**Background**
Schools that teach engineering to pupils aged 8 to 14 want a building kit with motorised models. Educational suppliers buy it in batches and sell it as a class set. Pupils build, code and rebuild with it indoors for years. Sales are put at 4,000 kits a year. The maker is a plastics and toy firm with a toolroom, moulding and assembly; its suppliers cover turned, cast, pressed, bent, printed and machined parts, textiles, electronics and catalogue goods.

**Goals**
- One kit builds three models at once: a motorised gear train, a pulley tower and a crank-slider, with pieces to spare.
- The driven gear is at least 180 mm across, to be seen from the back row, and turns at 60 to 150 rpm on fresh cells.
- A finger turns the crank; the slider travels 80 mm.
- Pupils join pieces without tools: at most 15 N to join, at least 15 N before a joint parts, at most 40 N to part it.
- At least three motors and six sensors connect at a time.

**Constraints**
- Coding runs on the BBC micro:bit V2: 52 x 42 mm, 40-way edge at 1.27 mm pitch. Its buttons and lights stay in use.
- Supply is 4.5 V from AA cells, at most 14.5 x 50.5 mm. Only a tool opens their compartment, and a reversed cell does no harm. EN 62115 applies.
- A pupil may hold or force the driven gear without damage.
- Each model stands free on a level desk, within 400 x 300 mm and 400 mm high.
- The spares are sorted in at least 12 compartments, in a container within 620 x 480 x 120 mm.
- The kit weighs at most 5 kg.
- Works cost is at most 130 euros, with tooling spread over five years.

**Design reasoning**

**One joint for everything**

Three models from one box means that nearly every piece must join every other. The hand forces are small, and the joint has to survive years of rebuilding. Screws and perforated strips would hold, but they need tools. I choose hollow cubes with a square window in each face, and a snap that enters any window.

The height limit sets the pitch. My tower comes to 362 mm on a 20 mm grid; at 25 mm it would be 453 mm and fail. At 16 mm a scaled finger with the same catch would strain a quarter more. So the grid is 20 mm, with bodies of 19.8 mm so that neighbours clear.

The window is 12 mm square behind a 3.9 mm border. A snap has two fingers, 4.2 mm wide, with barbs 12.7 mm across, so each catches 0.35 mm. I root the fingers 2.4 mm under the shoulder, with a slit round them, to lengthen the spring. As a rigidly clamped beam 1.2 mm thick, a finger strains 3 x 1.2 x 0.35 / (2 x 6²) = 1.75 %, which is high for ABS bent again and again. The root and the border give as well, and I estimate 1.1 %. I also estimate 11 N to join and 22 to 35 N to part. All of this needs testing.

One kit holds 82 plain blocks, or 328,000 a year. Printing or machining them would break the cost aim, so the cubes and beams are injection moulded in ABS. The windows have one degree of draft, and a core enters from each face. One snap-block mould serves two colours.

**A gear that the back row can see**

A single moulded gear over 180 mm across would lie flat in no compartment, and it would teach nothing about building. I make the wheels from beams or blocks as spokes, curved rim pieces and separate snap-on teeth. With three cells from axis to rim the wheel is 2 x (60 + 9.9 + 13.5) = 167 mm, too small. Four cells give 207 mm.

Flats of about 20 mm round the rims give 28 teeth on the large wheel and 16 on the small, so the small one turns 1.75 times as fast. Their axes stand eight cells apart, and the teeth overlap by about 7 mm. The mesh is coarse, with generous backlash. That suits pupils' assembly but not smooth running.

The two wheels weigh about 0.3 kg. Even with all of it on the small gear's 15.5 mm bearing radius, at a friction of 0.3, the large gear needs 0.3 x 9.81 x 0.3 x 0.0155 x 1.75 = 0.024 N m. A size 130 brushed motor runs free at 12,000 rpm. A common 48 to 1 gearbox would turn the wheel at 250 rpm, too fast. I use three stages of 3 to 1 and one of 4 to 1, which make 108 to 1 and 111 rpm. At 68 % efficiency the rated torque is 0.0006 x 108 x 0.68 = 0.044 N m, and the stall torque is 0.154 N m. At the tooth tips, 103 mm out, a stall presses with only 1.5 N.

Forcing the wheel is the harder case. The last gear drives the output hub through eight sprung fingers that lift 0.5 mm out of their flutes. I estimate that they slip at 0.18 to 0.26 N m, above the stall. At 0.26 N m the last mesh carries 0.26 / 0.012 = 22 N, or 22 / (3.9 x 0.5 x 0.3) = 38 MPa at the tooth root, under acetal's yield of about 65 MPa; repeated slipping has to be tested. The hub is nylon, an unlike partner for the acetal. Its journals are made 0.2 mm under size because nylon grows in room air.

The gearbox sits in a module three cells square that snaps between two posts. One shell holds both the motor's nose and the gear pins, so one mould sets their centre distances. The small gear and the crank each turn in a bearing module made of two identical shells, again to save a mould. A pinned axle block carries the outer end of each wheel.

**Strings and a slider**

The pulleys are V spools on 2 mm steel pins. A half wrap loses about 2 x 0.25 x 1 / 7.3 = 7 %. One movable pulley shows the 2 to 1 trade of force for travel, and a fixed pair balances two equal weights. The weights are blocks with wheels, so they need no piece of their own.

For 80 mm of travel the crank must be 40 mm long, two cells. The link is 140 mm between pins and swings asin(40 / 140) = 17 degrees each way. The slider runs between two beams with 0.2 mm a side. Slider and link weigh under 0.1 kg, so friction is about 0.3 N, easy for a finger.

**The coding board in a three-cell box**

The controller is 60 x 80 mm, snaps to the grid, and holds three AA cells side by side under the electronics. The micro:bit lies face up at the top. Its buttons show through two openings, and its lights through a clear polycarbonate lid. Its edge socket is 57 mm wide, which leaves only 1.1 mm of lid wall beside it. A fourth cell of width would cure that but make the box 80 mm wide, so the wall stays thin for now. If it cracks in a drop test, the box needs that cell.

Four motor outputs and eight inputs use 3.5 mm audio jacks, which are cheap and pull out by hand. Inside, the cells, the USB link and the motor wires end in small keyed plugs, so the controller and the motor module can be taken apart. Each motor bridge limits itself to 0.9 A, and the supply gives 1.5 A in all, so four motors can't all work hard at once. A resettable fuse on the motor's board trips if the motor is held.

Ribs beside each plus contact admit only a cell's pip, and a polarity transistor backs them up. Two screws that stay captive in the door, in brass inserts, close the compartment.

The container is the plainest cost decision. A mould of that size isn't worth making for 4,000 a year, so I buy a dividable grid tote, 560 x 434 x 100 mm. Two long and four short dividers make 15 bins.

**Who builds what**

The factory assembles whatever has small parts: axle blocks, pulleys, wheels, modules, sensors and controller. In the gearbox, the motor and hub go into the rear shell and the front shell closes on them. Gears, pins, board and cover follow from behind, where screws give access for repair. The sensors are welded shut and are replaced whole. Pupils build the gear train's rear row first, slide the wheels on along their axes, and close the frame with the front row.

**Check against the brief**

- Three models at once, with spares: met.
- Driven gear: met, 207 mm; 111 rpm free, and about 94 under the friction worked out above.
- Slider travel: met, 80 mm. Turning the crank with a finger: to be tested.
- Joint forces: to be tested for a single snap, estimated at 11 N on and 22 to 35 N off. Missed where several snaps go in together: the controller's four take about 4 x 11 = 44 N, and at least 4 x 22 = 88 N to part if pulled off straight. Snaps on one side of a piece must share the force of one, a quarter each on the controller and half on a module; their softer fingers have to be worked out, and tested against a pull at one edge too. A block on just one of them would part at 22 / 4 = 5.5 N or 22 / 2 = 11 N, under the 15 N asked, so whatever joins that side must take all its snaps, as in the three models. Wheel halves, the gear train's stands and front row, the tower's rear row, mast, head and the head's two wings, and the crank-slider's cross beam, rear row and link must go on snap by snap, which has to be tried.
- Years of rebuilding: not shown; snaps have to be joined and parted as often as those years bring, then measured again.
- Motors and sensors: met, four and eight jacks; three motors at their rated 0.34 A and 0.25 A for the logic draw 1.27 A of the 1.5 A.
- micro:bit with buttons and lights in use: met.
- 4.5 V from AA cells, opened only with a tool: met.
- Reversed cell and EN 62115: to be tested.
- Held or forced gear: to be tested; the slip torque is an estimate, and its lower end is close to the stall.
- Model size: met. The gear train with its leads takes about 330 x 235 mm, the tower about 180 x 190 mm and 362 mm high, and the crank-slider about 280 x 105 mm as it turns.
- Standing free on a level desk: met, but see below.
- Container: met, 560 x 434 x 100 mm with 15 bins.
- Mass: met by estimate, 4.2 to 4.5 kg; to be weighed.
- Cost: not costed; parts, assembly and the moulds for 37 shapes, spread over 20,000 kits, must be priced before release. The shared moulds, the identical bearing shells, the wheels used as weights and the bought tote serve it.

The tower's head overhangs its rear row. With a base that ended there, it would tip backward at about 6 degrees, or under a level pull of about 0.2 N at the rear sheaves. So a half beam and a block extend each end of the base backward by 60 + 20 = 80 mm, to under the rear sheaves. The tower weighs about 0.44 kg. With the hanging weights counted at their sheaves, its centre of mass lies about 175 mm up, 96 mm from the rear edge and 84 mm from the front. It then tips backward at atan(96 / 175) = 29 degrees and forward at atan(84 / 175) = 26 degrees. A level pull at the rear sheaves, 352 mm up, still tips it backward at 0.44 x 9.81 x 96 / 352 = 1.2 N. As it tips, the snap of each extension carries half the weight at 80 mm, or 0.17 N m; at 11 N a finger it bears at most 11 x (0.0159 + 0.0039) = 0.22 N m. The lower finger lets go first, and alone it bears only 11 x 0.0159 = 0.17 N m. That may leave no margin, so the extensions need a firmer joint, and the tilt and pull that the tower bears have to be tested.

Some weak spots remain. Only weight and the link hold the slider down, so it can't push a load. A sheave's rim clears its fork's floor by 0.1 mm, and the play on its pin can use up all of that where the string presses it inward. The sheave must become smaller, or its axis lie further out. The bins are filled with spares, so whether the dismantled models fit in as well has to be tried.

**Open points**

The model that follows doesn't have the softer snaps, the firmer extension joint or the wider sheave clearance yet. They hold up release, because they alter moulds.

design.py (build123d, millimetres) builds the pieces and their assembly, and ends with product, the parts list, where each made piece names the folder of its shop programs. Part 1 of 3:

FILE: design.py
"""A classroom kit of 20 mm snap blocks: a motorised gear train, a pulley tower, a crank-slider and the tote of spare pieces."""

import math
from collections import defaultdict
from functools import cache
from itertools import cycle

from build123d import *


# ---- The grid, its square windows and its snaps
GRID, BODY, WINDOW, DRAFT, LEAST_DRAFT = 20, 19.8, 12, 1, 0.6
HALF, SHOULDER, BAR = BODY / 2, GRID - BODY / 2, (BODY - WINDOW) / 2
MOUTH = WINDOW + 0.14
GROOVE, GRID_LINE, EDGE_BREAK, LEAD_IN, GATE_SCAR = 0.6, 0.3, 0.4, 0.4, 0.1
RUN, FLOAT = 0.15, 0.3  # a side in a running fit; each way along an axle
SNAP_IN, SNAP_OUT, BARB, BARB_LAND, SNAP_LENGTH, ROOT = 4.75, 5.95, 0.4, 0.2, 5.7, 0.3
FINGER_FROM, FINGER_WIDTH, TAB_FROM, TAB_LENGTH = 0.2, 4.2, 1, 3.4  # offset, so that snaps on neighbouring faces pass each other
FINGER_TIP, SINK, SLIT = 5.65, 2.4, 1  # a finger is rooted under the shoulder, with a slit round it, and strains 1.1 %
BARB_FOOT, BARB_RAMP = BAR - 0.06, 60  # the ramp presses on the window's inner edge: about 11 N to snap on, 27 N to pull off
BARB_OUT, CREST = SNAP_OUT + BARB, BARB_FOOT + BARB / math.tan(math.radians(BARB_RAMP))
CATCH_ROOM, CATCH_DEPTH = 6.6, 6  # every socket is free so far from its middle, from BAR to this depth
FLARE_DEPTH, FLARE_RUN = 3, 1.6  # a slanted window flares on one side, so that its core leaves square to the mould
SNAP_PAD, PAD_WALL = (2 * BARB_OUT + SLIT + 0.2, WINDOW / 2), 3.5  # a snap of a split housing stands whole on a pad of one shell
WALL, PLATE, WEB = 1.8, 2, 1.6
BEAM_CELLS, HALF_BEAM_CELLS = 7, 3
BEAM_LENGTH = GRID * (BEAM_CELLS - 1) + 2 * SHOULDER

# ---- Angle blocks: they close the tower's braces on the grid
BRACE_ANGLE, WEDGE_SEAT, MAST_CELL, BRACE_LEVEL = 24, (1, 11), 4, 8
BRACE = Vector(math.sin(math.radians(BRACE_ANGLE)), math.cos(math.radians(BRACE_ANGLE)))
ELBOW_SEAT = Vector(WEDGE_SEAT[0] - GRID * (MAST_CELL - 1), WEDGE_SEAT[1] + HALF - GRID * BRACE_LEVEL) + BRACE * BEAM_LENGTH

# ---- The two open wheels
LARGE_COGS, SMALL_COGS, LARGE_CELLS, SMALL_CELLS = 28, 16, 4, 2
COG_PLATE, COG_SLIT, TOOTH_WALL = 19.4, 2.4, 1.6
FLANK = [(6.3, PLATE), (5.6, 8.5), (3.2, 13.5)]  # half width, height
RIM_CORES = {LARGE_CELLS: (13, 30), SMALL_CELLS: (FLARE_RUN, 22)}  # how far the cores of the cogs' windows reach past the wall
RIM_WINDOW, QUADRANT_SLOT, QUADRANT_SLOT_PITCH = 14, (10.5, 3), 7.6

# ---- Axle block, pulley, wheel, string loop, corbel
PIVOT_BORE, PIVOT_D, PIVOT_GRIP, PIVOT_HEAD, PIVOT_POCKET = 7.2, 6.95, 7.6, (8.6, 2), 9
PIVOT_NECK, PIVOT_LIP, PIVOT_PLAY = 5.8, (6, 1.4), 0.25
PIVOT_BARB, PIVOT_TIP, PIVOT_SLOT, PIVOT_CORE, END_PLAY, AXLE_SLEEVE = 6.8, 5, 1.8, 3.4, FLOAT / 2, 11.2
FORK_AXIS, FORK_GAP, FORK_RING, SHEAVE_D, SHEAVE_GROOVE, SHEAVE_RIM, STRING = 12, 12.4, (9, 7.6, 0.4), 16, 13.6, 11.7, 1
SHEAVE_HUB, SHEAVE_BORE, SHEAVE_WALL, SHEAVE_PIN, SHEAVE_GRIP = 5, 2.2, 1.2, (2, 18), 0.03  # it runs on a steel pin; a half wrap passes 93 %
KNURL, KNURL_LENGTH, KNURL_RIDGES = 2.06, 3, 12  # the pin's outer end bites into the fork; the ridges are drawn low
HUB_FOOT, HUB_D, HUB_FLANGE, TYRE_D, TYRE_WIDTH, TYRE_STRETCH, TREAD = 5.5, 29, (31, 1.2), 39, 9, 0.9, (18, 2.4, 0.8, 3.2)
HUB_BOSS, HUB_TOP, STUD_D, STUD_TOP, STUD_SLIT, STUD_BARB = 9.8, 11, 7, 13, 3, (8, 3.6)
LOOP_AT, LOOP_D, LOOP_RING, LOOP_FIN, FIN_WALL, LOOP_BOSS = 33, 17, (2.5, 3.2), (13, 4.2), 2, (17.4, 14.8)
CORBEL_LENGTH, CORBEL_HEEL, CORBEL_LEG, CORBEL_TIP, CORBEL_ARM, CORBEL_SWEEP, CORBEL_RIB_PITCH = 140, 36, 12, 8, 17, 14, 6.5

# ---- Screws: thread-forming, 2.2 mm, each with two diameters of full thread in its boss
SCREW_D, SHORT_SCREW, LONG_SCREW, SCREW_HEAD, TIP_ROOM = 2.2, 9.5, 13, (4.2, 1.8), 0.6
PILOT, CLEAR, HEAD_ROOM, BOSS, WELL, WELL_DEPTH = 1.85, 2.4, 4.8, 5, 7.4, 3.5

# ---- Bearing and motor modules, three cells square
MODULE_X, MODULE_Y = 2 * (GRID + SHOULDER), 2 * (GRID + HALF)
CORNER_ROOM, CORNER_WALL, CORNER_CUT = 7.2, 1.5, 2.6
ROTOR_D, ROTOR_FOOT, ROTOR_FLANGE, ROTOR_ROOM, ROTOR_SLOT, ROTOR_SLOT_Z = 31, 3.5, (34, 3), 14.4, (11, 4), 22
BEARING_SCREW, BEARING_PEG, PEG = 23, (4, 24), (2.4, 2)
# The gearbox, 108 to 1
GEAR_MODULE, PINION_TEETH, WHEEL_TEETH, OUTPUT_TEETH, SHIFT, BACKLASH = 0.5, 12, 36, 48, 0.3, 0.1
WHEEL_FACE, CLUSTER_HEIGHT, STAGE, PINION_FACE, OUTPUT_FACE = 3, 7.4, 4, 4.2, 4.2
OUTPUT_D, OUTPUT_PLAY, OUTPUT_BORE, OUTPUT_BACK, OUTPUT_FLANGE, SLEEVE_D, FACE_RECESS = 21, 0.2, 18.2, -11.1, (23.6, 1.5), 24.4, (29, 0.6)
OUTPUT_SWELL = 0.2  # off the hub's journals: nylon grows in room air
# The slip clutch: each finger's ridge lifts 0.5 out of its flute at about 0.2 N m, above the motor's stall and below what the teeth bear
CLUTCH_FINGERS, CLUTCH_FINGER, CLUTCH_RING, CLUTCH_RIDGE, CLUTCH_LAND, CLUTCH_ROOT, CLUTCH_GRIP = 8, 3.6, (14.6, 16.6), 8.9, 16.8, -7.4, (1.5, 3.5)
PIN_D, PIN_LENGTH, PIN_GRIP, PIN_HOLE, GEAR_BORE, PIN_POST, PIN_SUNK = 1.5, 14, 0.02, 1.55, 1.6, 3.6, 2.2
MOTOR_AT, MOTOR_CAN, MOTOR_BELL, MOTOR_NOSE, MOTOR_SHAFT = Vector(0, -20.2), (20, 15, 25), (10, 2), (6, 1.6), (2, 9.5)
MOTOR_FACE, MOTOR_PLAY, NOSE_BORE, SADDLE, PINION_ROOM = HALF - WALL - MOTOR_BELL[1] - MOTOR_CAN[2], 0.1, 6.05, 11, 8.2
FIRST_STAGE, FIRST_PIN_ANGLE, LAST_PIN_ANGLE = -26.8, 25, 22
PINION_SEAT, SHAFT_FLAT, PINION_GRIP = MOTOR_FACE - FIRST_STAGE - (WHEEL_FACE + PINION_FACE) / 2, 0.3, 0.02
COVER_TOP, COVER_BACK, COVER_BOSS, COVER_SPIGOT, MOTOR_PEG = 17.5, -30.6, 6, 3, (7, 17)
SHELL_SCREWS, COVER_SCREWS, WIRE_SLOT, WIRE_SLOT_AT = [(23.5, 4), (-23.5, 0)], [(25, -25), (-25, 6)], (6.4, 5), Vector(-16.6, 2.5)
MOTOR_BOARD, MOTOR_BOARD_AT, MOTOR_BOARD_HOLES = (14.2, 25), Vector(-20.3, -14, -15.6), [(-3.7, -7), (3.3, 9)]
SMALL_STEP, LARGE_STEP = GEAR_MODULE * (PINION_TEETH + WHEEL_TEETH) / 2, GEAR_MODULE * (PINION_TEETH + OUTPUT_TEETH) / 2
FIRST_PIN = MOTOR_AT + Vector(SMALL_STEP, 0).rotate(Axis.Z, FIRST_PIN_ANGLE)
LAST_PIN = Vector(LARGE_STEP, 0).rotate(Axis.Z, LAST_PIN_ANGLE)
PIN_SPAN = LAST_PIN - FIRST_PIN
GEAR_PINS = [FIRST_PIN, FIRST_PIN + PIN_SPAN.normalized().rotate(Axis.Z, -math.degrees(math.acos(PIN_SPAN.length / 2 / SMALL_STEP))) * SMALL_STEP, LAST_PIN]
GEAR_LEVELS = [FIRST_STAGE + STAGE * k for k in range(len(GEAR_PINS))]

# ---- Jacks and plugs: the 3.5 mm audio standard
JACK_BORE, JACK_NOSE, JACK_BODY, PORT = 3.5, (5, 2), (12, 6, 5), 7.2
PLUG_PIN, PLUG_COLLAR, PLUG_GRIP, PLUG_RELIEF, PLUG_ELBOW, LEAD = 14, (5.4, 2), (6.6, 14), (4.6, 9), 6, 2.4
PH_PITCH, PH_SOCKET, PH_WALL, PH_NOSE, PH_GRIP = 2, (7.6, 3.9, 4.8), 0.6, 4.85, 2  # the inner leads end in JST PH plugs; the width is for one way
PLUG_SQUEEZE = 0.04
HANK_STRAIGHT, HANK_HEIGHT, HANK_PITCH, HANK_TURNS, HANK_RISE = 44, 60, 2.8, 3, 16  # a spare lead, coiled

# ---- Controller
CASE_X, CASE_Y, CASE_SEAM, CASE_TOP, CASE_SLOPE, CASE_CORNER, CASE_WALL = MODULE_Y, MODULE_Y + GRID, 17.7, 38.5, 10, 2.5, 1.7
CASE_GROOVES, BADGE_SEAT, BADGE_AT = 12, (18, 0.3), (17, 28.5)
CASE_SNAPS = [(x * GRID, y * 1.5 * GRID) for x in (-1, 1) for y in (-1, 1)]
CASE_SCREWS, CASE_HEAD = [(x * 8.3, y * 34.6) for x in (-1, 1) for y in (-1, 1)], 14.1
AA_D, AA_LENGTH, AA_PITCH, AA_AXIS = 14.3, 50.3, 14.8, 8.9  # IEC LR6
BAY, DOOR, DOOR_EAR, DOOR_SCREW = (55.8, 45, 16.3), 1.5, 7, 34
DOOR_THREAD, DOOR_WAIST, DOOR_HEAD, DOOR_HOLE, CLIP, INSERT, DOOR_BOSS = (2.5, 4), (1.9, 6), (5, 1.8), 2.7, (4.5, 0.5), (3.5, 4), 9.4  # captive M2.5 screws in brass inserts
SCOOP, SCOOP_AT, SCOOP_DEPTH, SCOOP_WALL = 16, 21, 11, 2.2  # a fingertip gets under each outer cell
CELLS = [(-1, -1), (0, 1), (1, -1)]  # each cell's row, and the way along x that its plus points
PIP_RIB, PIP_GAP, SIGN, SIGN_AT = (2.55, 2.3), 6.6, (6, 1.2, 0.3), 17  # ribs at each plus contact pass only a cell's pip
CONTACT_SLOT, SLOT_RIB, SLOT_HEAD = 1.1, 1.2, 5.4
STRIP, CONTACT_WIDTH, CONTACT_HEIGHT, CONTACT_BAR, CONTACT_LEG, LEAF_WIDTH, CONTACT_TAB = 0.3, 13, 14.4, 1.6, 2.2, 6, (3, 2.8)
CONTACT_BARB = [(0, -6), (0.5, -8), (0, -8)]  # on each outer edge; it bites 0.2 into the slot
LEAF_ROOT, LEAF_RADIUS, LEAF_BENDS = 0.3, 1.8, [(20, 6.1), (-56, 2.4)]  # angle, then straight length
LEAF_FREE = 7  # degrees further than a leaf sits: about 1.2 N on the shortest cell and 4 N on the longest
CARRIER, CARRIER_Z, PCB = (54, 75), 19.3, 1.6
CELL_SOCKET_AT, CELL_NOTCH, LINK_SOCKET_AT = (-18, 29), 4, (-3, -23.5)  # the mouths of the inner leads' sockets
PORT_Z, PORT_X, PORT_PITCH = CARRIER_Z + PCB + JACK_BODY[2] / 2, 27.9, 8.6
INPUTS = [PORT_PITCH * (k - 3.5) for k in range(8)]
OUTPUTS = [PORT_PITCH * (k - 2) - 1 for k in range(4)]
SWITCH_BODY, SWITCH_KNOB, SWITCH_THROW, POWER_SWITCH_Y, OVERRIDE_X = (4, 8.6, 4.4), (4, 2, 2), 2, 25, -19
USB_BODY, USB_PORT, USB_RECESS = (5.4, 7.6, 2.8), (10, 5.2), (0.65, 11.2, 7.4)  # micro-USB B; the recess takes the plug's grip
USB_PLUG, USB_GRIP, USB_GRIP_TOP = (4, 6.9, 1.9), (4.5, 11, 6), 2  # the angled plug in the coding board
STACKER, STACKER_PITCH, STACKER_Y, SOCKET_BOARD, SOCKET_BOARD_Y = (17.8, 5, 6), 2.54, 26, (54, 23), 18.5  # two rows of seven pins
EDGE_SOCKET, EDGE_DEPTH, EDGE_PITCH, EDGE_WAYS = (57, 10, 8), 6, 1.27, 40  # the micro:bit's edge standard
SOCKET_BOARD_Z = CARRIER_Z + PCB + STACKER[2]
CODER, CODER_AT, BUTTONS, BUTTON_HOLE, LED_PITCH = (52, 42), (0, -7, SOCKET_BOARD_Z + PCB / 2 + EDGE_SOCKET[2] / 2), 40, 9, 4  # BBC micro:bit
CODER_BACK = [((18.5, -17.3), (7.9, 7.4, 5.5)), ((9.5, -18), (4.6, 4.6, 2.5)), ((0, 0), (11, 11, 3)), ((-12, -4), (7, 7, 1))]  # cell socket, reset key, speaker, processor
CODER_POSTS, SOCKET_POSTS, CODER_POST, POST_HOLE = [(-6.5, -15.5), (6.5, -15.5)], [(-6.5, 12), (6.5, 12)], 3.6, 3.8  # they carry the upper boards

# ---- Sensor block
SENSOR_WALL, SENSOR_ROOM, SENSOR_RECESS, SENSOR_PEG, SENSOR_PEGS = 1.5, 5, 3, 1.6, [(-7, -7), (4.8, -7)]
SENSOR_BOARD, SENSOR_BOARD_X, SENSOR_PCB, SENSOR_PORT_X = (14.4, 9.6), -0.9, 1, -8.3
TACT, TACT_HEIGHT, TACT_BUTTON, TACT_TRAVEL = (4.5, 3), 5, (2.4, 3), 0.25
KEY, KEY_FLANGE, KEY_TOP, KEY_GRIP, KEY_CRUSH = (10, 7), 1, 11.9, 1.5, 0.06
KEY_SEAT = JACK_BODY[2] / 2 + SENSOR_PCB + TACT_HEIGHT - KEY_GRIP
PANE_SEAT, PANE_WALL, PANE_LEG = 7.25, 1.2, (1.2, 2.2)  # a light sensor has a clear pane in place of the key

# ---- Tote and dividers
TOTE_RIM, TOTE_FLOOR, TOTE_HEIGHT, TOTE_CHAMFER, TOTE_WALL, RIM_WIDTH, LEDGE = (560, 434), (510, 380), 100, 16, 2.4, 16, 88
SLOT_PITCH, SLOTS, SLOT_WIDTH, RIB_OUT = 31.3, (15, 11), 2.4, 7
HANDLE, HANDLE_LIP, HANDLE_HOLE, HANDLE_HOLE_AT, HANDLE_DRAIN, RIM_SLOT, RIM_SLOT_AT = 186, 94, (5, 11), (271, 58), 3, (14, 4), (59, 209)
DIVIDER, DIVIDER_HEIGHT, NOTCH, NOTCH_DEPTH, NOTCH_ROUND, DIVIDER_PLAY = 2, 85, 3, 44, 2.5, 1.5
LONG_DIVIDERS, SHORT_DIVIDERS = [-2, 2], [-3, 0, 3, 6]  # slots, counted from the middle

X, Y, Z = Vector(1, 0, 0), Vector(0, 1, 0), Vector(0, 0, 1)
UP = (Align.CENTER, Align.CENTER, Align.MIN)
FLIP = Rot(180, 0, 0)


def lean(depth, angle=DRAFT):
    return depth * math.tan(math.radians(angle))


# ======== Features that the pieces share


@cache
def taper(length, width, height, angle=DRAFT):
    """A drafted block that stands on z = 0 and narrows upward; a negative height hangs it below."""
    with BuildPart() as block:
        with BuildSketch():
            Rectangle(length, width)
        extrude(amount=abs(height), taper=angle)
    return block.part if height > 0 else block.part.rotate(Axis.X, 180)


@cache
def post(d, height, angle=LEAST_DRAFT):
    """A drafted round post or hole, d across at z = 0."""
    with BuildPart() as pin:
        Cone(d / 2, d / 2 - lean(abs(height), angle), abs(height), align=UP)
    return pin.part if height > 0 else pin.part.rotate(Axis.X, 180)


@cache
def mouth(d, depth):
    """The lead-in of a round hole, d across at z = 0 and widening upward."""
    with BuildPart() as cone:
        Cone(d / 2, d / 2 + depth, depth, align=UP)
    return cone.part


@cache
def lead_in():
    """The chamfer round a window's mouth, below z = 0."""
    return taper(MOUTH + 2 * LEAD_IN, MOUTH + 2 * LEAD_IN, -LEAD_IN - 0.1, 45)


@cache
def window(depth=HALF):
    """The grid's standard square opening, below z = 0."""
    with BuildPart() as opening:
        add(taper(MOUTH, MOUTH, -depth))
        add(lead_in())
    return opening.part


def snap_bore(depth):
    """The hollow between a snap's fingers, below z = 0."""
    return taper(2 * SNAP_IN, MOUTH, -depth, LEAST_DRAFT)


@cache
def groove(length, depth=GROOVE):
    """A V groove along x, below z = 0."""
    with BuildPart() as vee:
        with BuildSketch(Plane.YZ):
            Polygon((-depth, 0), (0, -depth), (depth, 0), align=None)
        extrude(amount=length / 2, both=True)
    return vee.part


@cache
def snap_side():
    """One side of a snap, at +x: a barbed finger that thickens to a filleted root under the shoulder at z = 0, and a guide tab."""
    inner, foot = lambda z: (SNAP_IN + lean(z, LEAST_DRAFT), z), BARB_OUT + SLIT / 2
    with BuildPart() as side:
        with BuildSketch(Plane.XZ.offset(-FINGER_FROM)):
            Polygon(inner(-SINK), (foot, -SINK), (foot, SLIT / 2 - SINK), (BARB_OUT, SLIT / 2 - SINK), (BARB_OUT, 0), (SNAP_OUT, LEAD_IN), (SNAP_OUT, BARB_FOOT),
                    (BARB_OUT, CREST), (BARB_OUT, CREST + BARB_LAND), (FINGER_TIP, SNAP_LENGTH), inner(SNAP_LENGTH), align=None)
            with Locations((foot, SLIT / 2 - SINK)):
                Circle(SLIT / 2, mode=Mode.SUBTRACT)
        extrude(amount=-FINGER_WIDTH)
        with Locations((0, FINGER_FROM + FINGER_WIDTH / 2, -SINK)):
            add(taper(GRID, FINGER_WIDTH, HALF, LEAST_DRAFT), mode=Mode.INTERSECT)
        with BuildPart() as tab:
            with BuildSketch(Plane.XZ):
                Polygon(inner(-ROOT), (SNAP_OUT, -ROOT), (SNAP_OUT, TAB_LENGTH), inner(TAB_LENGTH), align=None)
            extrude(amount=HALF)
            with Locations((0, -(TAB_FROM + SNAP_OUT) / 2, -ROOT)):
                add(taper(GRID, SNAP_OUT - TAB_FROM + 2 * lean(ROOT, LEAST_DRAFT), HALF, LEAST_DRAFT), mode=Mode.INTERSECT)
            top = tab.edges().group_by(Axis.Z)[-1]
            chamfer([top.sort_by(Axis.X)[-1], top.sort_by(Axis.Y)[0]], LEAD_IN)
    return side.part


@cache
def snap():
    """A snap that points up from z = 0, its fingers at +x and -x."""
    with BuildPart() as both:
        with PolarLocations(0, 2):
            add(snap_side())
    return both.part


@cache
def snap_relief():
    """The pockets in which a snap's fingers are rooted, below z = 0."""
    with BuildPart() as pockets:
        with PolarLocations(0, 2):
            with Locations(((SNAP_IN + BARB_OUT) / 2, (MOUTH / 2 - TAB_FROM) / 2)):
                add(taper(BARB_OUT - SNAP_IN + 2 * SLIT, MOUTH / 2 + TAB_FROM, -SINK, LEAST_DRAFT))
    return pockets.part


def add_snap():
    """Roots a snap in the part that is being built, at each of its present locations."""
    add(snap_relief(), mode=Mode.SUBTRACT)
    add(snap())


@cache
def barb_room():
    """A notch at a window's +x corner. It clears the wall behind the next face's edge, so that barbs catch in every quarter turn"""
    with BuildPart() as notch:
        with Locations(((SNAP_OUT - 0.1 + CATCH_ROOM) / 2, (BAR + MOUTH / 2) / 2)):
            add(taper(CATCH_ROOM - SNAP_OUT + 0.1, MOUTH / 2 - BAR, -HALF, 0.5))
    return notch.part


def seat(origin, out, fingers=Z):
    """A face of the grid: z points out of it, and x to a finger of the snap on it."""
    return Plane(Vector(origin), x_dir=fingers, z_dir=out).location


def side_faces(cells):
    """The middles of the four long sides of each cell in a row along x."""
    return [seat(X * GRID * (k - (cells - 1) / 2) + out * HALF, out, X) for k in range(cells) for out in (Y, -Y, Z, -Z)]


def end_face(cells, way, snapped=True):
    return seat(X * way * (GRID * (cells - 1) / 2 + (SHOULDER if snapped else HALF)), X * way)


def blind_walls(cells, snaps):
    """Each side window, turned so that its +x lies towards a wall that has no window of its own."""
    return [face * Rot(0, 0, 90 - 90 * way) for face in side_faces(cells) for way in (1, -1) if way in snaps or way * face.position.X < GRID * (cells - 2) / 2]


def row_of_cells(cells, snaps):
    """Hollow cells along x, with a snap at each end named in snaps (1, -1) and a window at the others."""
    ends = {way: end_face(cells, way, way in snaps) for way in (1, -1)}
    length = ends[1].position.X - ends[-1].position.X
    open_ends = [ends[way] for way in ends if way not in snaps]
    with BuildPart() as row:
        with Locations((ends[1].position.X - length / 2, 0, 0)):
            Box(length, BODY, BODY)
        chamfer(row.edges(), EDGE_BREAK)
        for k in range(4):
            with Locations(*side_faces(cells)[k::4]):
                add(window(), mode=Mode.SUBTRACT)
        for wall in blind_walls(cells, snaps):
            add(wall * barb_room(), mode=Mode.SUBTRACT)
        for end in open_ends:
            with Locations(end):
                add(window(), mode=Mode.SUBTRACT)
                with PolarLocations(0, 2, angular_range=180):
                    add(groove(GRID), mode=Mode.SUBTRACT)
        for side in side_faces(1):
            with Locations(side):
                add(groove(length + 1), mode=Mode.SUBTRACT)
                with GridLocations(GRID / 2, 0, 2 * cells - 1, 1):
                    add(groove(GRID), rotation=(0, 0, 90), mode=Mode.SUBTRACT)
        for way in snaps:
            with Locations(ends[way]):
                add(snap_bore(abs(ends[way].position.X)), mode=Mode.SUBTRACT)
                add_snap()
    return row.part


# ======== Building pieces


@cache
def make_block():
    return row_of_cells(1, ())


@cache
def make_snap_block():
    return row_of_cells(1, (1,))


@cache
def make_amber_riser():
    """One cell with a snap at each end and a socket in each side."""
    return row_of_cells(1, (1, -1))


@cache
def make_half_beam():
    return row_of_cells(HALF_BEAM_CELLS, (1, -1))


@cache
def make_beam():
    return row_of_cells(BEAM_CELLS, (1, -1))


@cache
def make_riser():
    """One cell with a snap at each end and a web across its middle."""
    with BuildPart() as riser:
        Box(2 * SHOULDER, BODY, BODY)
        chamfer(riser.edges(), EDGE_BREAK)
        pane = (MOUTH - WEB) / 2
        for side in side_faces(1):
            with Locations(side):
                with GridLocations(MOUTH - pane, 0, 2, 1):
                    add(taper(pane, MOUTH, -HALF), mode=Mode.SUBTRACT)
        with Locations(end_face(1, 1), end_face(1, -1)):
            add(snap_bore(BAR + 1), mode=Mode.SUBTRACT)
            add_snap()
    return riser.part


def skew_core(face, way, depth, beyond):
    """The core of a window in a slanted face: it leaves along way, so one wall flares from this depth; it reaches beyond that by so much."""
    out = (face * Pos(Z)).position - face.position
    side = (out - way * out.dot(way)).normalized()
    along_face = (side - out * side.dot(out)).normalized()
    true, flared = (face.position - out * deep + along_face * k * WINDOW / 2 for k, deep in ((1, BAR), (-1, depth)))
    drafted = lambda k: way + side * k * lean(1, LEAST_DRAFT)
    corners = [true + (out + along_face * lean(1)) * (BAR + 0.5), true, true - drafted(1) * beyond, flared - drafted(-1) * beyond, flared + drafted(-1) * 2 * (depth + 0.5)]
    plane = Plane(face.position + way * 2 * BAR, x_dir=way, z_dir=way.cross(side))
    with BuildPart() as core:
        with BuildSketch(plane):
            Polygon(*[plane.to_local_coords(corner) for corner in corners], align=None)
        extrude(amount=HALF, both=True)
        with Locations(seat(plane.origin, way, side)):
            add(taper(2 * GRID, MOUTH + 2 * lean(2 * BAR, LEAST_DRAFT), -3 * GRID, LEAST_DRAFT), mode=Mode.INTERSECT)
        add(face * lead_in())
    return core.part


WEDGE_FACE, WEDGE_BORE = seat((WEDGE_SEAT[0], 0, WEDGE_SEAT[1]), Vector(BRACE.X, 0, BRACE.Y), Y), 7.5


@cache
def catch_room(way):
    """The room behind a slanted window whose x lies across the slope; it is cored from the side at way * x, and trues the flared wall"""
    edge = BAR + lean(WINDOW / 4, 0.5)
    slope = [(-CATCH_ROOM, -CATCH_DEPTH), (CATCH_ROOM, -CATCH_DEPTH), (CATCH_ROOM, -edge), (WINDOW / 2, -edge), (WINDOW / 2, -FLARE_DEPTH),
             (SNAP_IN, -FLARE_DEPTH), (SNAP_IN, -edge), (-CATCH_ROOM, -edge)]
    with BuildPart() as room:
        with BuildSketch(Plane.YZ):
            Polygon(*slope, align=None)
        extrude(amount=HALF, dir=X * way, taper=-0.5)
    return room.part


@cache
def make_wedge_block():
    """The foot of a brace: a snap below, a slanted window above."""
    with BuildPart() as wedge:
        Box(BODY, BODY, GRID, align=UP)
        split(bisect_by=Plane(WEDGE_FACE), keep=Keep.BOTTOM)
        chamfer(wedge.edges().sort_by(Axis.Z)[-1], EDGE_BREAK)
        add(skew_core(WEDGE_FACE, Z, FLARE_DEPTH, FLARE_RUN), mode=Mode.SUBTRACT)
        add([WEDGE_FACE * catch_room(way) for way in (1, -1)], mode=Mode.SUBTRACT)
        with Locations(FLIP):
            add(snap_bore(WEDGE_BORE), mode=Mode.SUBTRACT)
            add_snap()
    return wedge.part


ELBOW_FACE = seat(ELBOW_SEAT, -BRACE, -Z)
ELBOW_INNER, ELBOW_OUTER = (ELBOW_SEAT + BRACE.cross(Z) * way * HALF for way in (1, -1))
ELBOW_OUTLINE = [ELBOW_INNER, ELBOW_INNER + BRACE * ((SHOULDER - ELBOW_INNER.X) / BRACE.X), Vector(SHOULDER, HALF),
                 ELBOW_OUTER + BRACE * ((HALF - ELBOW_OUTER.Y) / BRACE.Y), ELBOW_OUTER]


@cache
def make_elbow_block():
    """The head of a brace: a snap at +x, a slanted window below."""
    with BuildPart() as elbow:
        with BuildSketch():
            Polygon(*ELBOW_OUTLINE, align=None)
        extrude(amount=HALF, both=True)
        with BuildSketch(Plane.XY.offset(-HALF)):
            Polygon(*ELBOW_OUTLINE, align=None)
            offset(amount=-BAR + lean(BAR), kind=Kind.INTERSECTION)
        lower = extrude(amount=HALF, taper=DRAFT, mode=Mode.SUBTRACT)
        mirror(lower, Plane.XY, mode=Mode.SUBTRACT)
        add(skew_core(ELBOW_FACE, -Y, FLARE_DEPTH, FLARE_RUN), mode=Mode.SUBTRACT)
        add([ELBOW_FACE * catch_room(way) for way in (1, -1)], mode=Mode.SUBTRACT)
        with Locations(end_face(1, 1)):
            add(snap_bore(BAR + 1), mode=Mode.SUBTRACT)
            add_snap()
    return elbow.part


def ray(angle):
    return X.rotate(Axis.Z, angle)


def rim_faces(cells, cogs):
    """The flats for the cogs on a quarter of a wheel's rim."""
    return [seat(ray(a) * (GRID * cells + HALF), ray(a), ray(a + 90)) for a in (360 / cogs * k for k in range(1, cogs // 4))]


def rim_ends(cells):
    return [seat((GRID * cells, HALF), -Y), seat((HALF, GRID * cells), -X)]


def rim_outline(radius, cogs):
    """A quarter of the polygon whose flats lie at this radius, between the blocks on the spokes."""
    pitch = math.radians(360 / cogs)
    end = (radius - HALF * math.sin(pitch)) / math.cos(pitch)
    corners = [ray(360 / cogs * (k + 0.5)) * (radius / math.cos(pitch / 2)) for k in range(1, cogs // 4 - 1)]
    return [Vector(HALF, HALF), Vector(end, HALF), *corners, Vector(HALF, end)]


@cache
def rim_end_core(cells, cogs, which):
    """The hollow behind a rim piece's end snap; the barbs of the nearest cogs catch on its outer side."""
    with BuildPart() as core:
        with Locations(rim_ends(cells)[which]):
            add(snap_bore(GRID + 2 if cells == SMALL_CELLS else GRID / 2))
        with BuildSketch():
            Polygon(*rim_outline(GRID * cells + HALF - BAR, cogs), align=None)
            root = (GRID * cells + FINGER_FROM + FINGER_WIDTH, HALF + BAR + ROOT)  # it is clear between the snap's roots, where the nearest cog's finger bends
            Rectangle(*(root[::-1] if which else root), align=Align.MIN)
        extrude(amount=HALF, both=True, mode=Mode.INTERSECT)
    return core.part


def rim_cores(cells, cogs):
    """The core of each cog's window and the way that it leaves. They go on through the hollow side, but for the middle one, and spare the roots of the end snaps."""
    faces = rim_faces(cells, cogs)
    ways = [X if 2 * k < len(faces) else Y for k in range(len(faces))]
    middle, others = RIM_CORES[cells]
    roots = [seat(way * (GRID * cells + FINGER_FROM + FINGER_WIDTH) + across * HALF, -way, across) * taper(2 * BAR, 2 * GRID, 2 * GRID, -LEAST_DRAFT) for way, across in ((X, Y), (Y, X))]
    return [(way, skew_core(face, way, BAR, middle if k == len(faces) // 2 else others) - roots) for k, (face, way) in enumerate(zip(faces, ways))]


def rim_piece(cells, cogs):
    radius = GRID * cells + HALF
    with BuildPart() as rim:
        with BuildSketch():
            Polygon(*rim_outline(radius, cogs), align=None)
        extrude(amount=HALF, both=True)
        for way in (1, -1):
            with Locations((0, 0, way * HALF)):
                add(post(2 * (radius - BODY + lean(HALF, LEAST_DRAFT)), -way * HALF), mode=Mode.SUBTRACT)
        for _, core in rim_cores(cells, cogs):
            add(core, mode=Mode.SUBTRACT)
        for which in (0, 1):
            add(rim_end_core(cells, cogs, which), mode=Mode.SUBTRACT)
        with Locations(*[seat(face.position * (1 - HALF / radius) + out * HALF, out, face.position) for face in rim_faces(cells, cogs) for out in (Z, -Z)]):
            add(groove(GRID + 2, GRID_LINE), mode=Mode.SUBTRACT)
        with Locations(*rim_ends(cells)):
            add_snap()
    return rim.part


@cache
def make_curved_beam():
    """A quarter of the large wheel's rim, drawn about the wheel's axis."""
    pitch = 360 / LARGE_COGS
    with BuildPart() as beam:
        add(rim_piece(LARGE_CELLS, LARGE_COGS))
        with BuildSketch(Plane.XY.offset(-HALF)):
            with PolarLocations(GRID * LARGE_CELLS, LARGE_COGS // 4 - 2, 1.5 * pitch, (LARGE_COGS // 4 - 2) * pitch):
                Trapezoid(RIM_WINDOW, MOUTH + 0.5, 90 - pitch / 2, rotation=90)
        lower = extrude(amount=HALF, taper=DRAFT, mode=Mode.SUBTRACT)
        mirror(lower, Plane.XY, mode=Mode.SUBTRACT)
    return beam.part


@cache
def make_quadrant():
    """A quarter of the small wheel's rim, with two slots through its sides."""
    with BuildPart() as quadrant:
        add(rim_piece(SMALL_CELLS, SMALL_COGS))
        for out in (Z, -Z):
            with Locations(seat(ray(45) * GRID * SMALL_CELLS + out * HALF, out, ray(45))):
                with GridLocations(0, QUADRANT_SLOT_PITCH, 1, 2):
                    add(taper(*QUADRANT_SLOT, -HALF), mode=Mode.SUBTRACT)
    return quadrant.part


@cache
def make_cog():
    """One hollow tooth on a slit plate; its snap points down, and the tooth is the fingers' spring."""
    (_, foot), (_, _), (_, top) = FLANK
    with BuildPart() as cog:
        Box(COG_PLATE, BODY, PLATE, align=UP)
        with BuildSketch(Plane.XZ):
            with BuildLine():
                ThreePointArc(*FLANK)
                Line(FLANK[-1], (0, top))
                Line(FLANK[0], (0, foot))
                mirror(about=Plane.YZ)
            make_face()
        extrude(amount=HALF, both=True)
        hollow = [(COG_SLIT / 2, -1), (COG_SLIT / 2, PLATE), *[(x - TOOTH_WALL, min(z, top - TOOTH_WALL)) for x, z in FLANK]]
        with BuildSketch(Plane.XZ.offset(-HALF)):
            Polygon(*hollow, *[(-x, z) for x, z in reversed(hollow)], align=None)
        half = extrude(amount=HALF, taper=LEAST_DRAFT, mode=Mode.SUBTRACT)
        mirror(half, Plane.XZ, mode=Mode.SUBTRACT)
        with Locations(FLIP):
            add(snap().split(Plane.XY.offset(-ROOT)))
    return cog.part


def axle_cup(lipped):
    """A cup with a snap; two of them turn against each other on a pivot pin, which catches behind the lip of one."""
    depth = SHOULDER - END_PLAY - BAR
    with BuildPart() as half:
        with Locations((0, 0, END_PLAY)):
            add(taper(BODY, BODY, SHOULDER - END_PLAY, LEAST_DRAFT))
            add(taper(BODY - 2 * WALL, BODY - 2 * WALL, depth, LEAST_DRAFT), mode=Mode.SUBTRACT)
        with Locations((0, 0, SHOULDER - BAR)):
            add(post(AXLE_SLEEVE, -depth))
        add(post(PIVOT_BORE + 0.05, PIVOT_GRIP - PIVOT_LIP[1] if lipped else PIVOT_GRIP, 0.5), mode=Mode.SUBTRACT)
        Cylinder(PIVOT_LIP[0] / 2, SHOULDER, align=UP, mode=Mode.SUBTRACT)
        with Locations((0, 0, SHOULDER)):
            add(post(PIVOT_POCKET, PIVOT_GRIP - SHOULDER), mode=Mode.SUBTRACT)
            add_snap()
    return half.part


@cache
def make_axle_head():
    return axle_cup(False)


@cache
def make_axle_foot():
    return axle_cup(True)


@cache
def make_pivot_pin():
    """A headed pin whose split end snaps behind the far wall"""
    head, top, barb, tip = PIVOT_HEAD[0] / 2, PIVOT_GRIP + PIVOT_HEAD[1], -PIVOT_GRIP - PIVOT_PLAY, -HALF + END_PLAY
    step = PIVOT_LIP[1] + END_PLAY - PIVOT_GRIP
    with BuildPart() as pin:
        with BuildSketch(Plane.XZ):
            Polygon((0, tip), (PIVOT_TIP / 2, tip), (PIVOT_BARB / 2, barb - 0.3), (PIVOT_BARB / 2, barb), (PIVOT_NECK / 2, barb), (PIVOT_NECK / 2, step),
                    (PIVOT_D / 2, step), (PIVOT_D / 2, PIVOT_GRIP), (head, PIVOT_GRIP), (head, top - 0.4), (head - 0.4, top), (0, top), align=None)
        revolve(axis=Axis.Z)
        with Locations((0, 0, tip)):
            Box(PIVOT_SLOT, PIVOT_HEAD[0], HALF, align=UP, mode=Mode.SUBTRACT)
            with GridLocations(0, PIVOT_NECK + PLATE - 0.6, 1, 2):
                Box(PIVOT_BARB, PLATE, barb - tip, align=UP, mode=Mode.SUBTRACT)
        with Locations((0, 0, top)):
            add(post(PIVOT_CORE, -PIVOT_GRIP), mode=Mode.SUBTRACT)
    return pin.part


SHEAVE_PIN_END = HALF - FLOAT - SHEAVE_PIN[1]


@cache
def make_pulley_fork():
    """Two cheeks with a ring on each; the sheave's pin is pressed through the one at +y and ends in the other."""
    with BuildPart() as fork:
        with BuildSketch(Plane.XZ):
            Rectangle(BODY, FORK_AXIS, align=(Align.CENTER, Align.MIN))
            with Locations((0, FORK_AXIS)):
                Circle(HALF)
        extrude(amount=HALF, both=True)
        with Locations((0, 0, BAR + GRID)):
            add(taper(2 * GRID, FORK_GAP + 2 * lean(GRID, LEAST_DRAFT), -GRID, LEAST_DRAFT), mode=Mode.SUBTRACT)
        with BuildSketch(*[seat(Z * FORK_AXIS + out * HALF, out) for out in (Y, -Y)]):
            Circle(FORK_RING[0] / 2)
            Circle(FORK_RING[1] / 2, mode=Mode.SUBTRACT)
        extrude(amount=-FORK_RING[2], mode=Mode.SUBTRACT)
        with Locations(seat(Z * FORK_AXIS + Y * SHEAVE_PIN_END, Y)):
            Cylinder((SHEAVE_PIN[0] - SHEAVE_GRIP) / 2, BODY, align=UP, mode=Mode.SUBTRACT)
        with Locations(seat(Z * FORK_AXIS + Y * (HALF - FLOAT), Y)):
            add(mouth(SHEAVE_PIN[0] - SHEAVE_GRIP, FLOAT), mode=Mode.SUBTRACT)
        with Locations(FLIP):
            add(snap_bore(BAR), mode=Mode.SUBTRACT)
            add_snap()
    return fork.part


@cache
def make_sheave():
    """A V spool that fills the fork, so that a slack string stays on it; it is cored from both sides."""
    end, rim, bore = FORK_GAP / 2 - RUN, SHEAVE_RIM / 2, SHEAVE_BORE / 2
    side = [(bore, end - FLOAT), (bore + FLOAT, end), (SHEAVE_HUB / 2 - 0.1, end), (SHEAVE_HUB / 2, WEB / 2), (SHEAVE_GROOVE / 2 - SHEAVE_WALL, WEB / 2),
            (SHEAVE_D / 2 - SHEAVE_WALL, rim), (SHEAVE_D / 2, rim), (SHEAVE_D / 2, rim - 0.8), (SHEAVE_GROOVE / 2, STRING / 2)]
    with BuildPart() as sheave:
        with BuildSketch(Plane.XZ):
            Polygon(*[(r, -z) for r, z in side], *reversed(side), align=None)
        revolve(axis=Axis.Z)
    return sheave.part


HUB_UNDER = HUB_FOOT - HUB_FLANGE[1]


@cache
def make_wheel_stub():
    """A square foot whose snap points down; the wheel turns on its split stud, between a collar and two barbs."""
    r, barb, catch = STUD_D / 2, STUD_BARB[0] / 2, HUB_TOP + END_PLAY
    with BuildPart() as head:
        with BuildSketch(Plane.XZ):
            Polygon((0, catch), (barb, catch), (barb, catch + FLOAT), (r - FLOAT, STUD_TOP), (0, STUD_TOP), align=None)
        revolve(axis=Axis.Z)
        Box(BODY, STUD_BARB[1], STUD_TOP, align=UP, mode=Mode.INTERSECT)
    with BuildPart() as stub:
        add(taper(BODY, BODY, BAR))
        with Locations((0, 0, BAR)):
            Cylinder(HUB_BOSS / 2, HUB_UNDER - END_PLAY - BAR, align=UP)
            add(post(STUD_D, catch - BAR, 0.5))
        add(head.part)
        with Locations((0, 0, STUD_TOP)):
            add(taper(STUD_SLIT, HUB_BOSS + 1, BAR - STUD_TOP, LEAST_DRAFT), mode=Mode.SUBTRACT)
        with Locations(FLIP):
            add_snap()
    return stub.part


@cache
def make_wheel_hub():
    """A dished rim with a flange; its boss turns on the stub."""
    floor = HUB_UNDER + WALL
    with BuildPart() as hub:
        with Locations((0, 0, HUB_UNDER)):
            Cylinder(HUB_FLANGE[0] / 2, HUB_FLANGE[1], align=UP)
        with Locations((0, 0, HUB_FOOT)):
            add(post(HUB_D, TYRE_WIDTH))
        with Locations((0, 0, HUB_FOOT + TYRE_WIDTH)):
            add(post(HUB_D - 2 * WALL, floor - HUB_FOOT - TYRE_WIDTH), mode=Mode.SUBTRACT)
        with Locations((0, 0, floor)):
            add(post(HUB_BOSS, HUB_TOP - floor))
        with Locations((0, 0, HUB_UNDER)):
            add(post(STUD_D + 2 * RUN + 0.05, HUB_TOP - HUB_UNDER, 0.5), mode=Mode.SUBTRACT)
        with Locations(Pos(0, 0, HUB_UNDER + FLOAT) * FLIP):
            add(mouth(STUD_D + 2 * RUN, FLOAT), mode=Mode.SUBTRACT)
    return hub.part


@cache
def make_tyre():
    count, width, depth, length = TREAD
    with BuildPart() as tyre:
        Cylinder(TYRE_D / 2, TYRE_WIDTH)
        chamfer(tyre.edges().filter_by(GeomType.CIRCLE), 1)
        Cylinder((HUB_D - TYRE_STRETCH) / 2, TYRE_WIDTH, mode=Mode.SUBTRACT)
        for way in (1, -1):
            with Locations((0, 0, way * TYRE_WIDTH / 2)):
                with PolarLocations(TYRE_D / 2, count, start_angle=way * 90 / count):
                    Box(2 * depth, width, 2 * length, mode=Mode.SUBTRACT)
    return tyre.part


@cache
def make_string_loop():
    """A ring at the tip of two crossed fins; its snap points down."""
    root, tip = (width / 2 for width in LOOP_FIN)
    reach = LOOP_AT - LOOP_D / 2 + LOOP_RING[0] / 2
    with BuildSketch() as fin:
        Polygon((-root, PLATE), (root, PLATE), (tip, reach), (-tip, reach), align=None)
    with BuildPart() as loop:
        with Locations(seat((0, 0, 0), Y), seat((0, 0, 0), -Y)):
            add(taper(2 * LOOP_AT, FIN_WALL, root))
        extrude(Plane.YZ * fin.sketch, FIN_WALL, both=True, mode=Mode.INTERSECT)
        extrude(Plane.XZ * fin.sketch, FIN_WALL / 2, both=True)
        with BuildSketch(Plane.YZ):
            Polygon((-HALF, 0), (HALF, 0), (HALF, PLATE), (0, PLATE + lean(HALF)), (-HALF, PLATE), align=None)
        extrude(amount=HALF, both=True)
        with Locations(*[seat(Z * (BAR + FLOAT) / 2, out, X) for out in (Y, -Y)]):  # it roots the snap
            add(taper(LOOP_BOSS[0], BAR - FLOAT, LOOP_BOSS[1] / 2))
        with BuildSketch(Plane.XZ):
            with Locations((0, LOOP_AT)):
                Circle(LOOP_D / 2)
                Circle(LOOP_D / 2 - LOOP_RING[0], mode=Mode.SUBTRACT)
        extrude(amount=LOOP_RING[1] / 2, both=True)
        with Locations(FLIP):
            add_snap()
    return loop.part


CORBEL_FACE = seat((0, GRID / 2, 0), -X, Y)


def corbel_outline(inset=0):
    with BuildSketch() as outline:
        Polygon((inset, inset), (CORBEL_LENGTH - inset, inset), (CORBEL_LENGTH - inset, CORBEL_TIP - inset), (CORBEL_LEG - inset, CORBEL_ARM - inset),
                (CORBEL_LEG - inset, CORBEL_HEEL - inset), (inset, CORBEL_HEEL - inset), align=None)
        fillet(outline.vertices().sort_by_distance((CORBEL_LEG, CORBEL_ARM))[0], CORBEL_SWEEP + inset)
    return outline.sketch


@cache
def make_corbel():
    """A long hollow bracket with a swept heel and a ribbed back."""
    with BuildPart() as corbel:
        extrude(corbel_outline().moved(Pos(0, 0, -HALF)), BODY, taper=LEAST_DRAFT)
        extrude(corbel_outline(PLATE).moved(Pos(0, 0, -HALF)), BODY - PLATE, taper=LEAST_DRAFT, mode=Mode.SUBTRACT)
        with Locations((PLATE + FLOAT, GRID / 2 - FLOAT, HALF - PLATE)):  # it roots the snap
            add(taper(BAR, BODY - PLATE, PLATE - BODY, LEAST_DRAFT))
        back = Vector(0, lean(1, LEAST_DRAFT), 1)
        with Locations(seat((CORBEL_LENGTH / 2, lean(HALF, LEAST_DRAFT) - 0.05, 0), back.cross(X) * -1, back)):
            with GridLocations(0, CORBEL_RIB_PITCH, 1, int(CORBEL_LENGTH / CORBEL_RIB_PITCH) - 1):
                add(groove(GRID + 2), mode=Mode.SUBTRACT)
        with Locations(CORBEL_FACE):
            add_snap()
    return corbel.part


# ======== Bearing and motor modules

MODULE_CORNERS = [(x, y) for x in (1, -1) for y in (1, -1)]
MODULE_SNAPS = [seat((MODULE_X / 2, y * GRID), X, Y) for y in (1, -1)]
SHELL_WELL, ROTOR_BACK = (HALF - WELL_DEPTH, WELL_DEPTH), 2 * FLOAT - HALF


@cache
def edge_window():
    """The upper half of a window in a module's edge at +y, open to the seam at z = 0."""
    with BuildPart() as notch:
        with Locations((0, MODULE_Y / 2 - BAR / 2)):
            add(taper(MOUTH + 0.1, 2 * BAR, MOUTH / 2, LEAST_DRAFT))
        with Locations(seat((0, MODULE_Y / 2), Y)):
            add(lead_in())
    return notch.part


def grid_lines():
    """The lines between the cells on a module's face."""
    return [Rot(0, 0, turn) * Pos(0, GRID / 2, HALF) * groove(MODULE_X + 1, GRID_LINE) for turn in (0, 90, 180, 270)]


@cache
def module_shell():
    """Half a module above z = 0: a socket cell at each corner, two snaps on pads at +x, and notches for the other half's pads at -x."""
    near = GRID - CORNER_ROOM
    with BuildPart() as shell:
        add(taper(MODULE_X, MODULE_Y, HALF, LEAST_DRAFT))
        arm = 2 * (near - CORNER_WALL)
        add(taper(MODULE_X - 2 * WALL, arm, HALF - WALL, LEAST_DRAFT), mode=Mode.SUBTRACT)
        add(taper(arm, MODULE_Y - 2 * WALL, HALF - WALL, LEAST_DRAFT), mode=Mode.SUBTRACT)
        far, side = MODULE_X / 2 - PAD_WALL, GRID + WINDOW / 2
        with BuildSketch():
            Polygon((near + CORNER_CUT, near), (far, near), (far, side), (near, side), (near, near + CORNER_CUT), align=None)
        pocket = extrude(amount=WINDOW / 2, taper=LEAST_DRAFT, mode=Mode.SUBTRACT)
        other = mirror(pocket, Plane.YZ, mode=Mode.SUBTRACT)
        mirror([pocket, other], Plane.XZ, mode=Mode.SUBTRACT)
        with Locations(*[Pos(x * GRID, 0) * Rot(0, 0, 90 - 90 * y) for x, y in MODULE_CORNERS]):
            add(edge_window(), mode=Mode.SUBTRACT)
        for y in (GRID, -GRID):
            with Locations((MODULE_X / 2 - PAD_WALL / 2, y)):
                add(taper(PAD_WALL, SNAP_PAD[0], -SNAP_PAD[1], LEAST_DRAFT))
            with Locations((PAD_WALL / 2 - MODULE_X / 2, y)):
                add(taper(PAD_WALL + 0.2, SNAP_PAD[0] + 0.2, SNAP_PAD[1] + 0.1, LEAST_DRAFT), mode=Mode.SUBTRACT)
        with Locations(*MODULE_SNAPS):
            add_snap()
    return shell.part


def corner_windows(rows=(1, -1)):
    return [Pos(x * GRID, y * GRID, HALF) for x, y in MODULE_CORNERS if y in rows]


@cache
def screw_well(floor, depth):
    """A screw's counterbore, down from z = 0, and the clearance hole through its floor."""
    with BuildPart() as well:
        add(post(HEAD_ROOM + 2 * lean(depth, LEAST_DRAFT), -depth))
        add(post(CLEAR + 2 * lean(depth + floor, LEAST_DRAFT), -depth - floor))
    return well.part


@cache
def make_bearing_shell():
    """Two of these, face to face, trap the rotor's flange."""
    with BuildPart() as shell:
        add(module_shell())
        with Locations((0, 0, HALF - WALL)):
            add(post(ROTOR_FLANGE[0] + 2 * WALL, WALL - HALF))
            with Locations((BEARING_SCREW, 0)):
                add(post(WELL + WALL, WALL - HALF))
            with Locations((-BEARING_SCREW, 0), *[(x * BEARING_PEG[0], -x * BEARING_PEG[1]) for x in (1, -1)], *[(x * BEARING_PEG[0], x * BEARING_PEG[1]) for x in (1, -1)]):
                add(post(BOSS, WALL - HALF))
        add(post(ROTOR_D + 2 * RUN + 0.1, HALF), mode=Mode.SUBTRACT)
        Cylinder(ROTOR_FLANGE[0] / 2 + RUN, ROTOR_FLANGE[1] + 2 * FLOAT, mode=Mode.SUBTRACT)
        add(grid_lines(), mode=Mode.SUBTRACT)
        with Locations(*corner_windows()):
            add(window(BAR + 0.5), mode=Mode.SUBTRACT)
        with Locations((BEARING_SCREW, 0, HALF)):
            add(screw_well(*SHELL_WELL), mode=Mode.SUBTRACT)
        with Locations((-BEARING_SCREW, 0)):
            add(post(PILOT, HALF - WALL), mode=Mode.SUBTRACT)
        for way in (1, -1):
            with Locations((BEARING_PEG[0], way * BEARING_PEG[1])):
                add(post(PEG[0], -PEG[1]))
            with Locations((-BEARING_PEG[0], way * BEARING_PEG[1])):
                add(post(PEG[0] + 0.1, PEG[1] + 0.5), mode=Mode.SUBTRACT)
    return shell.part


ROTOR_SOCKET = Pos(0, 0, HALF + GRID)

@cache
def make_bearing_rotor():
    """A flanged drum that carries a square hub, one cell high, with a socket on top."""
    flange, low, high = ROTOR_FLANGE[1] / 2, ROTOR_BACK, HALF + ROTOR_FOOT
    with BuildPart() as rotor:
        Cylinder(ROTOR_FLANGE[0] / 2, ROTOR_FLANGE[1])
        with Locations((0, 0, flange)):
            add(post(ROTOR_D, high - flange))
        with Locations((0, 0, -flange)):
            add(post(ROTOR_D, low + flange))
        with Locations((0, 0, high)):
            add(taper(BODY, BODY, GRID - ROTOR_FOOT, LEAST_DRAFT))
        with Locations((0, 0, low)):
            add(post(ROTOR_D - 2 * PLATE, high - low - PLATE), mode=Mode.SUBTRACT)
        with Locations((0, 0, high - PLATE)):
            add(taper(ROTOR_ROOM, ROTOR_ROOM, GRID - ROTOR_FOOT + PLATE - BAR, LEAST_DRAFT), mode=Mode.SUBTRACT)
        with Locations(ROTOR_SOCKET):
            add(window(BAR + 0.5), mode=Mode.SUBTRACT)
        with Locations(*[seat(out * HALF + Z * ROTOR_SLOT_Z, out, Z.cross(out)) for out in (X, -X, Y, -Y)]):
            add(taper(*ROTOR_SLOT, -BAR), mode=Mode.SUBTRACT)
    return rotor.part


def gear_outline(teeth, shift):
    """Involute teeth, 20 degrees; the first one points along x."""
    pitch, pressure = GEAR_MODULE * teeth / 2, math.radians(20)
    base, root, tip = pitch * math.cos(pressure), pitch - GEAR_MODULE * (1.25 - shift), pitch + GEAR_MODULE * (1 + shift)
    involute = lambda a: math.tan(a) - a
    width = (GEAR_MODULE * (math.pi / 2 + 2 * shift * math.tan(pressure)) - BACKLASH / 2) / 2 / pitch + involute(pressure)
    point = lambda r, way, k: ray(360 / teeth * k + way * math.degrees(width - involute(math.acos(min(base / r, 1))))) * r
    radii = (root, (max(root, base) + tip) / 2, tip)
    with BuildSketch() as outline:
        with BuildLine():
            for k in range(teeth):
                ThreePointArc(*[point(r, -1, k) for r in radii])
                Line(point(tip, -1, k), point(tip, 1, k))
                ThreePointArc(*[point(r, 1, k) for r in radii])
                Line(point(root, 1, k), point(root, -1, k + 1))
        make_face()
    return outline.sketch


def flatted_shaft(less=0):
    with BuildSketch() as section:
        Circle((MOTOR_SHAFT[0] - less) / 2)
        with Locations((MOTOR_SHAFT[0] / 2 - SHAFT_FLAT, 0)):
            Rectangle(1, MOTOR_SHAFT[0], align=(Align.MIN, Align.CENTER), mode=Mode.SUBTRACT)
    return section.sketch


@cache
def make_motor_pinion():
    """The shaft's flat drives it; the flat's shoulder and the cover's floor keep it in mesh, so it is pressed on lightly"""
    with BuildPart() as pinion:
        extrude(gear_outline(PINION_TEETH, SHIFT), PINION_FACE, dir=Z)
        extrude(flatted_shaft(PINION_GRIP), PINION_FACE, dir=Z, mode=Mode.SUBTRACT)
        with Locations(Pos(0, 0, FLOAT) * FLIP):
            add(mouth(MOTOR_SHAFT[0] - PINION_GRIP, FLOAT), mode=Mode.SUBTRACT)
    return pinion.part


@cache
def make_cluster_gear():
    with BuildPart() as cluster:
        extrude(gear_outline(WHEEL_TEETH, -SHIFT), WHEEL_FACE, dir=Z)
        extrude(gear_outline(PINION_TEETH, SHIFT), CLUSTER_HEIGHT, dir=Z)
        Cylinder(GEAR_BORE / 2, CLUSTER_HEIGHT, align=UP, mode=Mode.SUBTRACT)
        with Locations((0, 0, CLUSTER_HEIGHT - FLOAT)):
            add(mouth(GEAR_BORE, FLOAT), mode=Mode.SUBTRACT)
    return cluster.part


def clutch_ridges(reach, half_top):
    """A ridge with flanks of 45 degrees for each finger of the clutch."""
    with BuildSketch() as ridges:
        with PolarLocations(reach - 0.5, CLUTCH_FINGERS):
            Trapezoid(2 * half_top + 2, 1, 45, rotation=-90)
    return ridges.sketch


@cache
def make_output_gear():
    """The last gear. Its collar runs in the rear shell, and its sprung fingers drive the hub"""
    back = OUTPUT_BACK - OUTPUT_FACE
    with BuildPart() as gear:
        extrude(gear_outline(OUTPUT_TEETH, -SHIFT).moved(Pos(0, 0, back)), OUTPUT_FACE, dir=Z, taper=LEAST_DRAFT)
        with Locations((0, 0, OUTPUT_BACK)):
            add(post(OUTPUT_D, CLUTCH_ROOT - OUTPUT_BACK))
        chamfer(gear.edges().group_by(Axis.Z)[-1], FLOAT)
        with Locations((0, 0, back)):
            add(post(OUTPUT_D - 2 * WEB, CLUTCH_ROOT - WEB - back), mode=Mode.SUBTRACT)
        with BuildSketch(Plane.XY.offset(CLUTCH_ROOT)):
            with PolarLocations(CLUTCH_RING[1] / 2, CLUTCH_FINGERS):
                Rectangle(CLUTCH_FINGER, CLUTCH_FINGER)
            Circle(CLUTCH_RING[1] / 2, mode=Mode.INTERSECT)
            Circle(CLUTCH_RING[0] / 2, mode=Mode.SUBTRACT)
            add(clutch_ridges(CLUTCH_RIDGE, 0.25))
        extrude(amount=CLUTCH_GRIP[1] - CLUTCH_ROOT, taper=0.5)
    return gear.part


@cache
def make_output_hub():
    """The drum whose socket drives the model. The shells trap its flange, and its bore is fluted for the clutch."""
    flange, back = OUTPUT_FLANGE[1] / 2, CLUTCH_ROOT + END_PLAY
    with BuildPart() as hub:
        Cylinder(OUTPUT_FLANGE[0] / 2, OUTPUT_FLANGE[1])
        with Locations((0, 0, flange)):
            add(post(OUTPUT_D - OUTPUT_SWELL, HALF - flange))
        with Locations((0, 0, -flange)):
            add(post(OUTPUT_D - OUTPUT_SWELL - OUTPUT_PLAY, back + flange))
        chamfer(hub.edges().group_by(Axis.Z)[0] + hub.edges().group_by(Axis.Z)[-1], FLOAT)
        with Locations((0, 0, back)):
            add(post(OUTPUT_BORE, CLUTCH_GRIP[0] - GROOVE - back), mode=Mode.SUBTRACT)
        with Locations(Pos(0, 0, CLUTCH_GRIP[0]) * FLIP):
            add(mouth(CLUTCH_LAND, GROOVE), mode=Mode.SUBTRACT)
        with BuildSketch(Plane.XY.offset(CLUTCH_GRIP[0] - GROOVE)):
            Circle(CLUTCH_LAND / 2)
            add(clutch_ridges(CLUTCH_RIDGE, 0.2))
        extrude(amount=HALF - BAR - CLUTCH_GRIP[0] + GROOVE, taper=0.5, mode=Mode.SUBTRACT)
        with Locations((0, 0, HALF)):
            add(window(BAR + 0.5), mode=Mode.SUBTRACT)
    return hub.part


def can_outline(play=0):
    with BuildSketch() as outline:
        Circle(MOTOR_CAN[0] / 2 + play)
        Rectangle(MOTOR_CAN[0] + 1, MOTOR_CAN[1] + 2 * play, mode=Mode.INTERSECT)
    return outline.sketch


SLEEVE_END = OUTPUT_FLANGE[1] / 2 + OUTPUT_PLAY


@cache
def motor_shell():
    """Half a module with a socket in the middle of its top edge, walled off from the gears, and a sleeve for the hub."""
    arm = 2 * (GRID - CORNER_ROOM) - CORNER_WALL
    with BuildPart() as shell:
        add(module_shell())
        with Locations((0, MODULE_Y / 2 - BAR / 2 - FLOAT, HALF - WALL)):
            add(taper(arm, BAR - 2 * FLOAT + 2 * lean(HALF - WALL - WINDOW / 4, LEAST_DRAFT), WALL - HALF, LEAST_DRAFT))
        add(edge_window(), mode=Mode.SUBTRACT)
        with Locations((0, MOTOR_PEG[1], HALF - WALL)):
            add(taper(arm, CORNER_WALL, WALL - HALF, LEAST_DRAFT))
        with Locations((0, 0, HALF - WALL)):
            add(post(SLEEVE_D, SLEEVE_END + WALL - HALF))
    return shell.part


@cache
def make_motor_front():
    """The half towards the model: the hub's front bearing, in a recess that keeps a driven piece clear, and the cup for the motor's end bell."""
    cup = HALF - WALL - MOTOR_BELL[1] + RUN
    with BuildPart() as shell:
        add(motor_shell())
        with Locations((0, 0, HALF - WALL)):
            with Locations(MOTOR_AT):
                add(post(MOTOR_BELL[0] + 2 * WALL, RUN - MOTOR_BELL[1]))
                Cylinder(MOTOR_BELL[0] / 2 + 0.05, MOTOR_BELL[1], align=(Align.CENTER, Align.CENTER, Align.MAX), mode=Mode.SUBTRACT)
            with Locations(*SHELL_SCREWS, MOTOR_PEG):
                add(post(BOSS, WALL - HALF))
        with Locations(Pos(MOTOR_AT + Z * (cup + LEAD_IN)) * FLIP):
            add(mouth(MOTOR_BELL[0] + 0.1, LEAD_IN), mode=Mode.SUBTRACT)
        with Locations((0, 0, SLEEVE_END)):
            add(post(OUTPUT_D + OUTPUT_PLAY, HALF), mode=Mode.SUBTRACT)
        with Locations((0, 0, HALF)):
            add(post(FACE_RECESS[0], -FACE_RECESS[1]), mode=Mode.SUBTRACT)
        add(grid_lines(), mode=Mode.SUBTRACT)
        with Locations(*corner_windows()):
            add(window(BAR + 0.5), mode=Mode.SUBTRACT)
        with Locations(*SHELL_SCREWS):
            add(post(PILOT, HALF - WALL), mode=Mode.SUBTRACT)
        with Locations(MOTOR_PEG):
            add(post(PEG[0], -PEG[1]))
    return shell.part


COVER_PILOT = SHORT_SCREW - PCB + TIP_ROOM
REAR_OPENING = GRID + MOUTH / 2 - COVER_TOP
REAR_OPENINGS = [Pos(x * GRID, COVER_TOP + REAR_OPENING / 2, -HALF) for x in (1, -1)]


SADDLE_FACE, MOTOR_BOARD_PLACE = MOTOR_FACE - MOTOR_PLAY, Pos(MOTOR_BOARD_AT) * FLIP
BOARD_POSTS = [(MOTOR_BOARD_PLACE * Pos(*at)).position for at in MOTOR_BOARD_HOLES]


@cache
def can_room():
    """The room for the motor's can in the rear shell, from its saddle to the inner face of the shell's wall."""
    with BuildPart() as room:
        extrude(can_outline(MOTOR_PLAY).moved(Pos(MOTOR_AT + Z * SADDLE_FACE)), WALL - HALF - SADDLE_FACE, dir=Z, taper=-LEAST_DRAFT)
    return room.part
